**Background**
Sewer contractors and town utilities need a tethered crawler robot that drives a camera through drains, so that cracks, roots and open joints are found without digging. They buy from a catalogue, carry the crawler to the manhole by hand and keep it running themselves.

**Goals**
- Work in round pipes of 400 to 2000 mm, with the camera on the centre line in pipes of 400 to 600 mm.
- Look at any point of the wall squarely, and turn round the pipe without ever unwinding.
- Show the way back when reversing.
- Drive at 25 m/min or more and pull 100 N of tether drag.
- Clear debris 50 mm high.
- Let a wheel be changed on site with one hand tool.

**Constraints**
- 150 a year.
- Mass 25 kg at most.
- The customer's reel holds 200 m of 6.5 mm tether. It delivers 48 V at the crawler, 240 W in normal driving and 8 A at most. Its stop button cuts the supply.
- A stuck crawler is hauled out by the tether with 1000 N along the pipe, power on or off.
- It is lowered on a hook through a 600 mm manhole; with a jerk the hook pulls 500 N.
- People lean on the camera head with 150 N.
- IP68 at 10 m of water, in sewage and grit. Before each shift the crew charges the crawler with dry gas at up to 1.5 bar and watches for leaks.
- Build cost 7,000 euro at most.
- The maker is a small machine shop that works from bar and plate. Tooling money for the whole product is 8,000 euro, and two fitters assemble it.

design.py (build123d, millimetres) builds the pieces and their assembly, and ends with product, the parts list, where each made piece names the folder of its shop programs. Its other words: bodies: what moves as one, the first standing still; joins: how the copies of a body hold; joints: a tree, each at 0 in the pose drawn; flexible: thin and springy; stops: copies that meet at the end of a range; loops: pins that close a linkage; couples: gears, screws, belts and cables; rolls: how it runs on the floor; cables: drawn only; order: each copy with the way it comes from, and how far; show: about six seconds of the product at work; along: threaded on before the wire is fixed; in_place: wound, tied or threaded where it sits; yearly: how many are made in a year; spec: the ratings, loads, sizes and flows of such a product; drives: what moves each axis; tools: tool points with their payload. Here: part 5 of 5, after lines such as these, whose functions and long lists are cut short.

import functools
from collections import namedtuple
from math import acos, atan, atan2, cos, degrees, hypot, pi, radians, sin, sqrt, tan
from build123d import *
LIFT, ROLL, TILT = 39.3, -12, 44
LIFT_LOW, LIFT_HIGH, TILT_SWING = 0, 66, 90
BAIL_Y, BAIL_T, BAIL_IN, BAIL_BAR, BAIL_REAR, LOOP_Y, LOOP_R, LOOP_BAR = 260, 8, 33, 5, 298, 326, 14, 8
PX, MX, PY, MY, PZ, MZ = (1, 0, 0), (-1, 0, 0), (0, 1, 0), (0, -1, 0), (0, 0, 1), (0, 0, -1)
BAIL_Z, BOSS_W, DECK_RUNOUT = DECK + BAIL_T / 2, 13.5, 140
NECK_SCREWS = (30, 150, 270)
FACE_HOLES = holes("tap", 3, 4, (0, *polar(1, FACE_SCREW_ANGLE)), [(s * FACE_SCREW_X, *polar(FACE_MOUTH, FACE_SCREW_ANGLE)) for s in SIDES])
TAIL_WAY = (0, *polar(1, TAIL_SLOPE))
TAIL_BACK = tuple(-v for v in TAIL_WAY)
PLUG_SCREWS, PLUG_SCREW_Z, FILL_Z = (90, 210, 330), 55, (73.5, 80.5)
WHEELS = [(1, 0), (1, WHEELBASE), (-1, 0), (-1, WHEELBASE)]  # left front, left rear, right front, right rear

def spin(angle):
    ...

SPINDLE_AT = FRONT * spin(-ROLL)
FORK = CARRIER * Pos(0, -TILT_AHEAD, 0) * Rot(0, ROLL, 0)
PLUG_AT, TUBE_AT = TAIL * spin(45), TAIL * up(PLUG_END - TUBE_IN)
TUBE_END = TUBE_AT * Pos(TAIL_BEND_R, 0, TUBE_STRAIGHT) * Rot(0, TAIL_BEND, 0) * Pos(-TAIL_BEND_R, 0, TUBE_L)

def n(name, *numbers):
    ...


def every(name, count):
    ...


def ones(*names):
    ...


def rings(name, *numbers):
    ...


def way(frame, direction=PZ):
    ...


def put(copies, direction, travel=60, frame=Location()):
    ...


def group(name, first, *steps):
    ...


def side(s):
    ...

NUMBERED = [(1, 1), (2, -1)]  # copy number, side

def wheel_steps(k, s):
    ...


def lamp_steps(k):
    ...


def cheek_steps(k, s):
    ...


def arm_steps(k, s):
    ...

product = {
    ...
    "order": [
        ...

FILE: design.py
        group("roll drive", "Roll plate-1", put(ones("Roll motor", "Roll motor shaft"), PY, 20), put(every("Roll motor screw", 2), MY, 15), put("Roll pinion-1", MY, 10), put("Hall sensor-1", MY, 10)),
        # The barrel goes between the bare cheeks, with 5 a side for its leads. They end in crimp contacts, and are drawn out through the empty d26 bore; housing and wire trunnion
        # are threaded onto them and pressed home with a slotted drift. Then the slit sleeve is pushed in, and the contacts snap into the cheek plug.
        group("fork", "Fork-1", *[put(n("Cap post", k), side(-s), 15, FORK) for k, s in NUMBERED], *[put(f"Face screw-{k}", tuple(-Vector(h.way)), 10, FORK) for k, h in enumerate(FACE_HOLES, 1)],
              put(ones("Tilt motor", "Tilt motor shaft"), MX, 85, FORK), put(every("Tilt motor screw", 2), PX, 10, FORK), put("Dowel-3", PX, 10, FORK), put("Head plug-1", PY, 20), put("Purge cap-1", MZ, 15, FORK),
              put("@barrel", MY, 80), *[step for k, s in NUMBERED for step in (
                  group(f"housing {k}", f"Trunnion housing-{k}", put(rings("Tilt bearing", k), side(s), 10, FORK), *[put(n("Tilt seal", j), side(-s), 10, FORK) for j in (2 * k - 1, 2 * k)]),
                  put(f"@housing {k}", side(s), 15, FORK))],
              put("Gear trunnion-1", PX, 30, FORK), group("wire trunnion", "Wire trunnion-1", put("Magnet-2", MX, 10, FORK)),
              put("@wire trunnion", MX, 30, FORK), put("Lead grommet-1", MX, 20, FORK), put("Cheek plug-1", MX, 10, FORK),
              put("Cap gear-1", PX, 10, FORK), put("Tilt idler-1", PX, 10, FORK), put("Tilt pinion-1", PX, 10, FORK), *cheek_steps(1, 1), *cheek_steps(2, -1), put("Neck ring-1", PY, 10)),
        group("back", "Carrier back-1", put("Rear bezel-1", PZ, 35), put("Rear camera-1", MY, 20), put("Gland washer-2", PY, 15), put("Gland-2", PY, 15)),
        group("head", "Carrier-1", put("Head valve-1", MZ, 10), *lamp_steps(1), *lamp_steps(2), put("Collar ring-1", MY, 10),
              group("collar", "Collar-1", put(rings("Roll bearing", 1), PY, 15), put(rings("Roll bearing", 2), MY, 20), put("Roll seal-1", MY, 15), put("Roll seal-2", MY, 15), put("Grease screw-1", PX, 10)),
              put("@collar", MY, 20), put(every("Collar screw", 4), PY),
              put("Spindle-1", MY), {"put": ["Spindle key-1"], "path": [way(SPINDLE_AT, (2, 0, 0)), [0, 45, 0]]}, group("roll gear", "Roll gear-1", put("Magnet-1", PY, 10)), put("@roll gear", PY), put("Spindle circlip-1", PY),
              put(every("Plate post", 4) + ["Long post-1"], PY), put("@roll drive", PY), put(every("Roll plate screw", 2) + every("Short post", 2), PY),
              put(ones("Slip ring", "Slip ring rotor"), PY), put(every("Slip ring screw", 2), PY), put("Head socket-1", MY, 30), put("Head board-1", PY), put(every("Head board screw", 3), PY),
              *[step for k, s in NUMBERED for step in (group(f"pin {k}", f"Front pin-{k}", put(n("Pin sleeve", k), side(-s), 30)), put(f"@pin {k}", side(s), 20), put(n("Upper pin", k), side(s), 20))]),
        *arm_steps(1, 1)[:-1], put("@head", MX, 40), *arm_steps(1, 1)[-1:], *arm_steps(2, -1),
        # The carrier is closed on the arms: the head's cable is led through the back's gland and plugged in, and the gland is tightened last.
        put("Carrier seal-1", PY, 40), put("@back", PY), put(every("Back screw", 4) + every("Rear bezel screw", 2), PY, 80),
        put("@fork", MY, 20), *[put(n("Neck screw", k), PX, 12, SPINDLE_AT * spin(a)) for k, a in enumerate(NECK_SCREWS, 1)],
        *[step for k, (s, _) in enumerate(WHEELS, 1) for step in wheel_steps(k, s)],
        group("plug", "Tether plug-1", put("Coupling nut-1", TAIL_WAY, 45),
              group("plug shell", "Plug shell-1", put("Tether grommet-1", TAIL_BACK, 55)), put("@plug shell", TAIL_WAY, 20),
              *[put(n("Plug screw", k), PX, 10, PLUG_AT * spin(a)) for k, a in enumerate(PLUG_SCREWS, 1)], {"put": ["Tether potting-1"], "in_place": "poured"}, put(every("Fill screw", 2), MX, 10, PLUG_AT),
              put("Tail tube-1", TAIL_WAY, 20), put("Spring guard-1", PZ, 20, TUBE_END), put("End sleeve-1", PZ, 20, TUBE_END)),
        put("@plug", TAIL_WAY, 30),
    ],
    "show": [
        {"move": {"lift": LIFT_LOW + 3 - LIFT, "head tilt": -TILT}, "seconds": 1.2},
        {"light": True, "move": {"roll": 300}, "seconds": 1.5},
        {"move": {"lift": LIFT_HIGH - 3 - LIFT, "head tilt": 80 - TILT}, "seconds": 1.5},
        {"move": {"head roll": 360}, "seconds": 2},
        {"move": {"lift": 0, "head tilt": 0, "roll": 0}, "seconds": 1.3},
    ],
    "spec": {"grams": 25000, "volts": 48, "watts": 240, "ip": 68, "loads": [
        {"on": "Carrier-1", "newtons": 150, "way": MZ},  # a hand leans on the head
        {"on": "Bail-1", "newtons": 500, "way": PY, "at": [0, LOOP_Y + LOOP_R, BAIL_Z]},  # hanging from the lowering hook, with a jerk
        {"on": "Plug shell-1", "newtons": 1000, "way": PY},  # a stuck crawler is hauled out by its tether, along the pipe
        {"in": "Hull-1", "bar": 1.5}]},
}
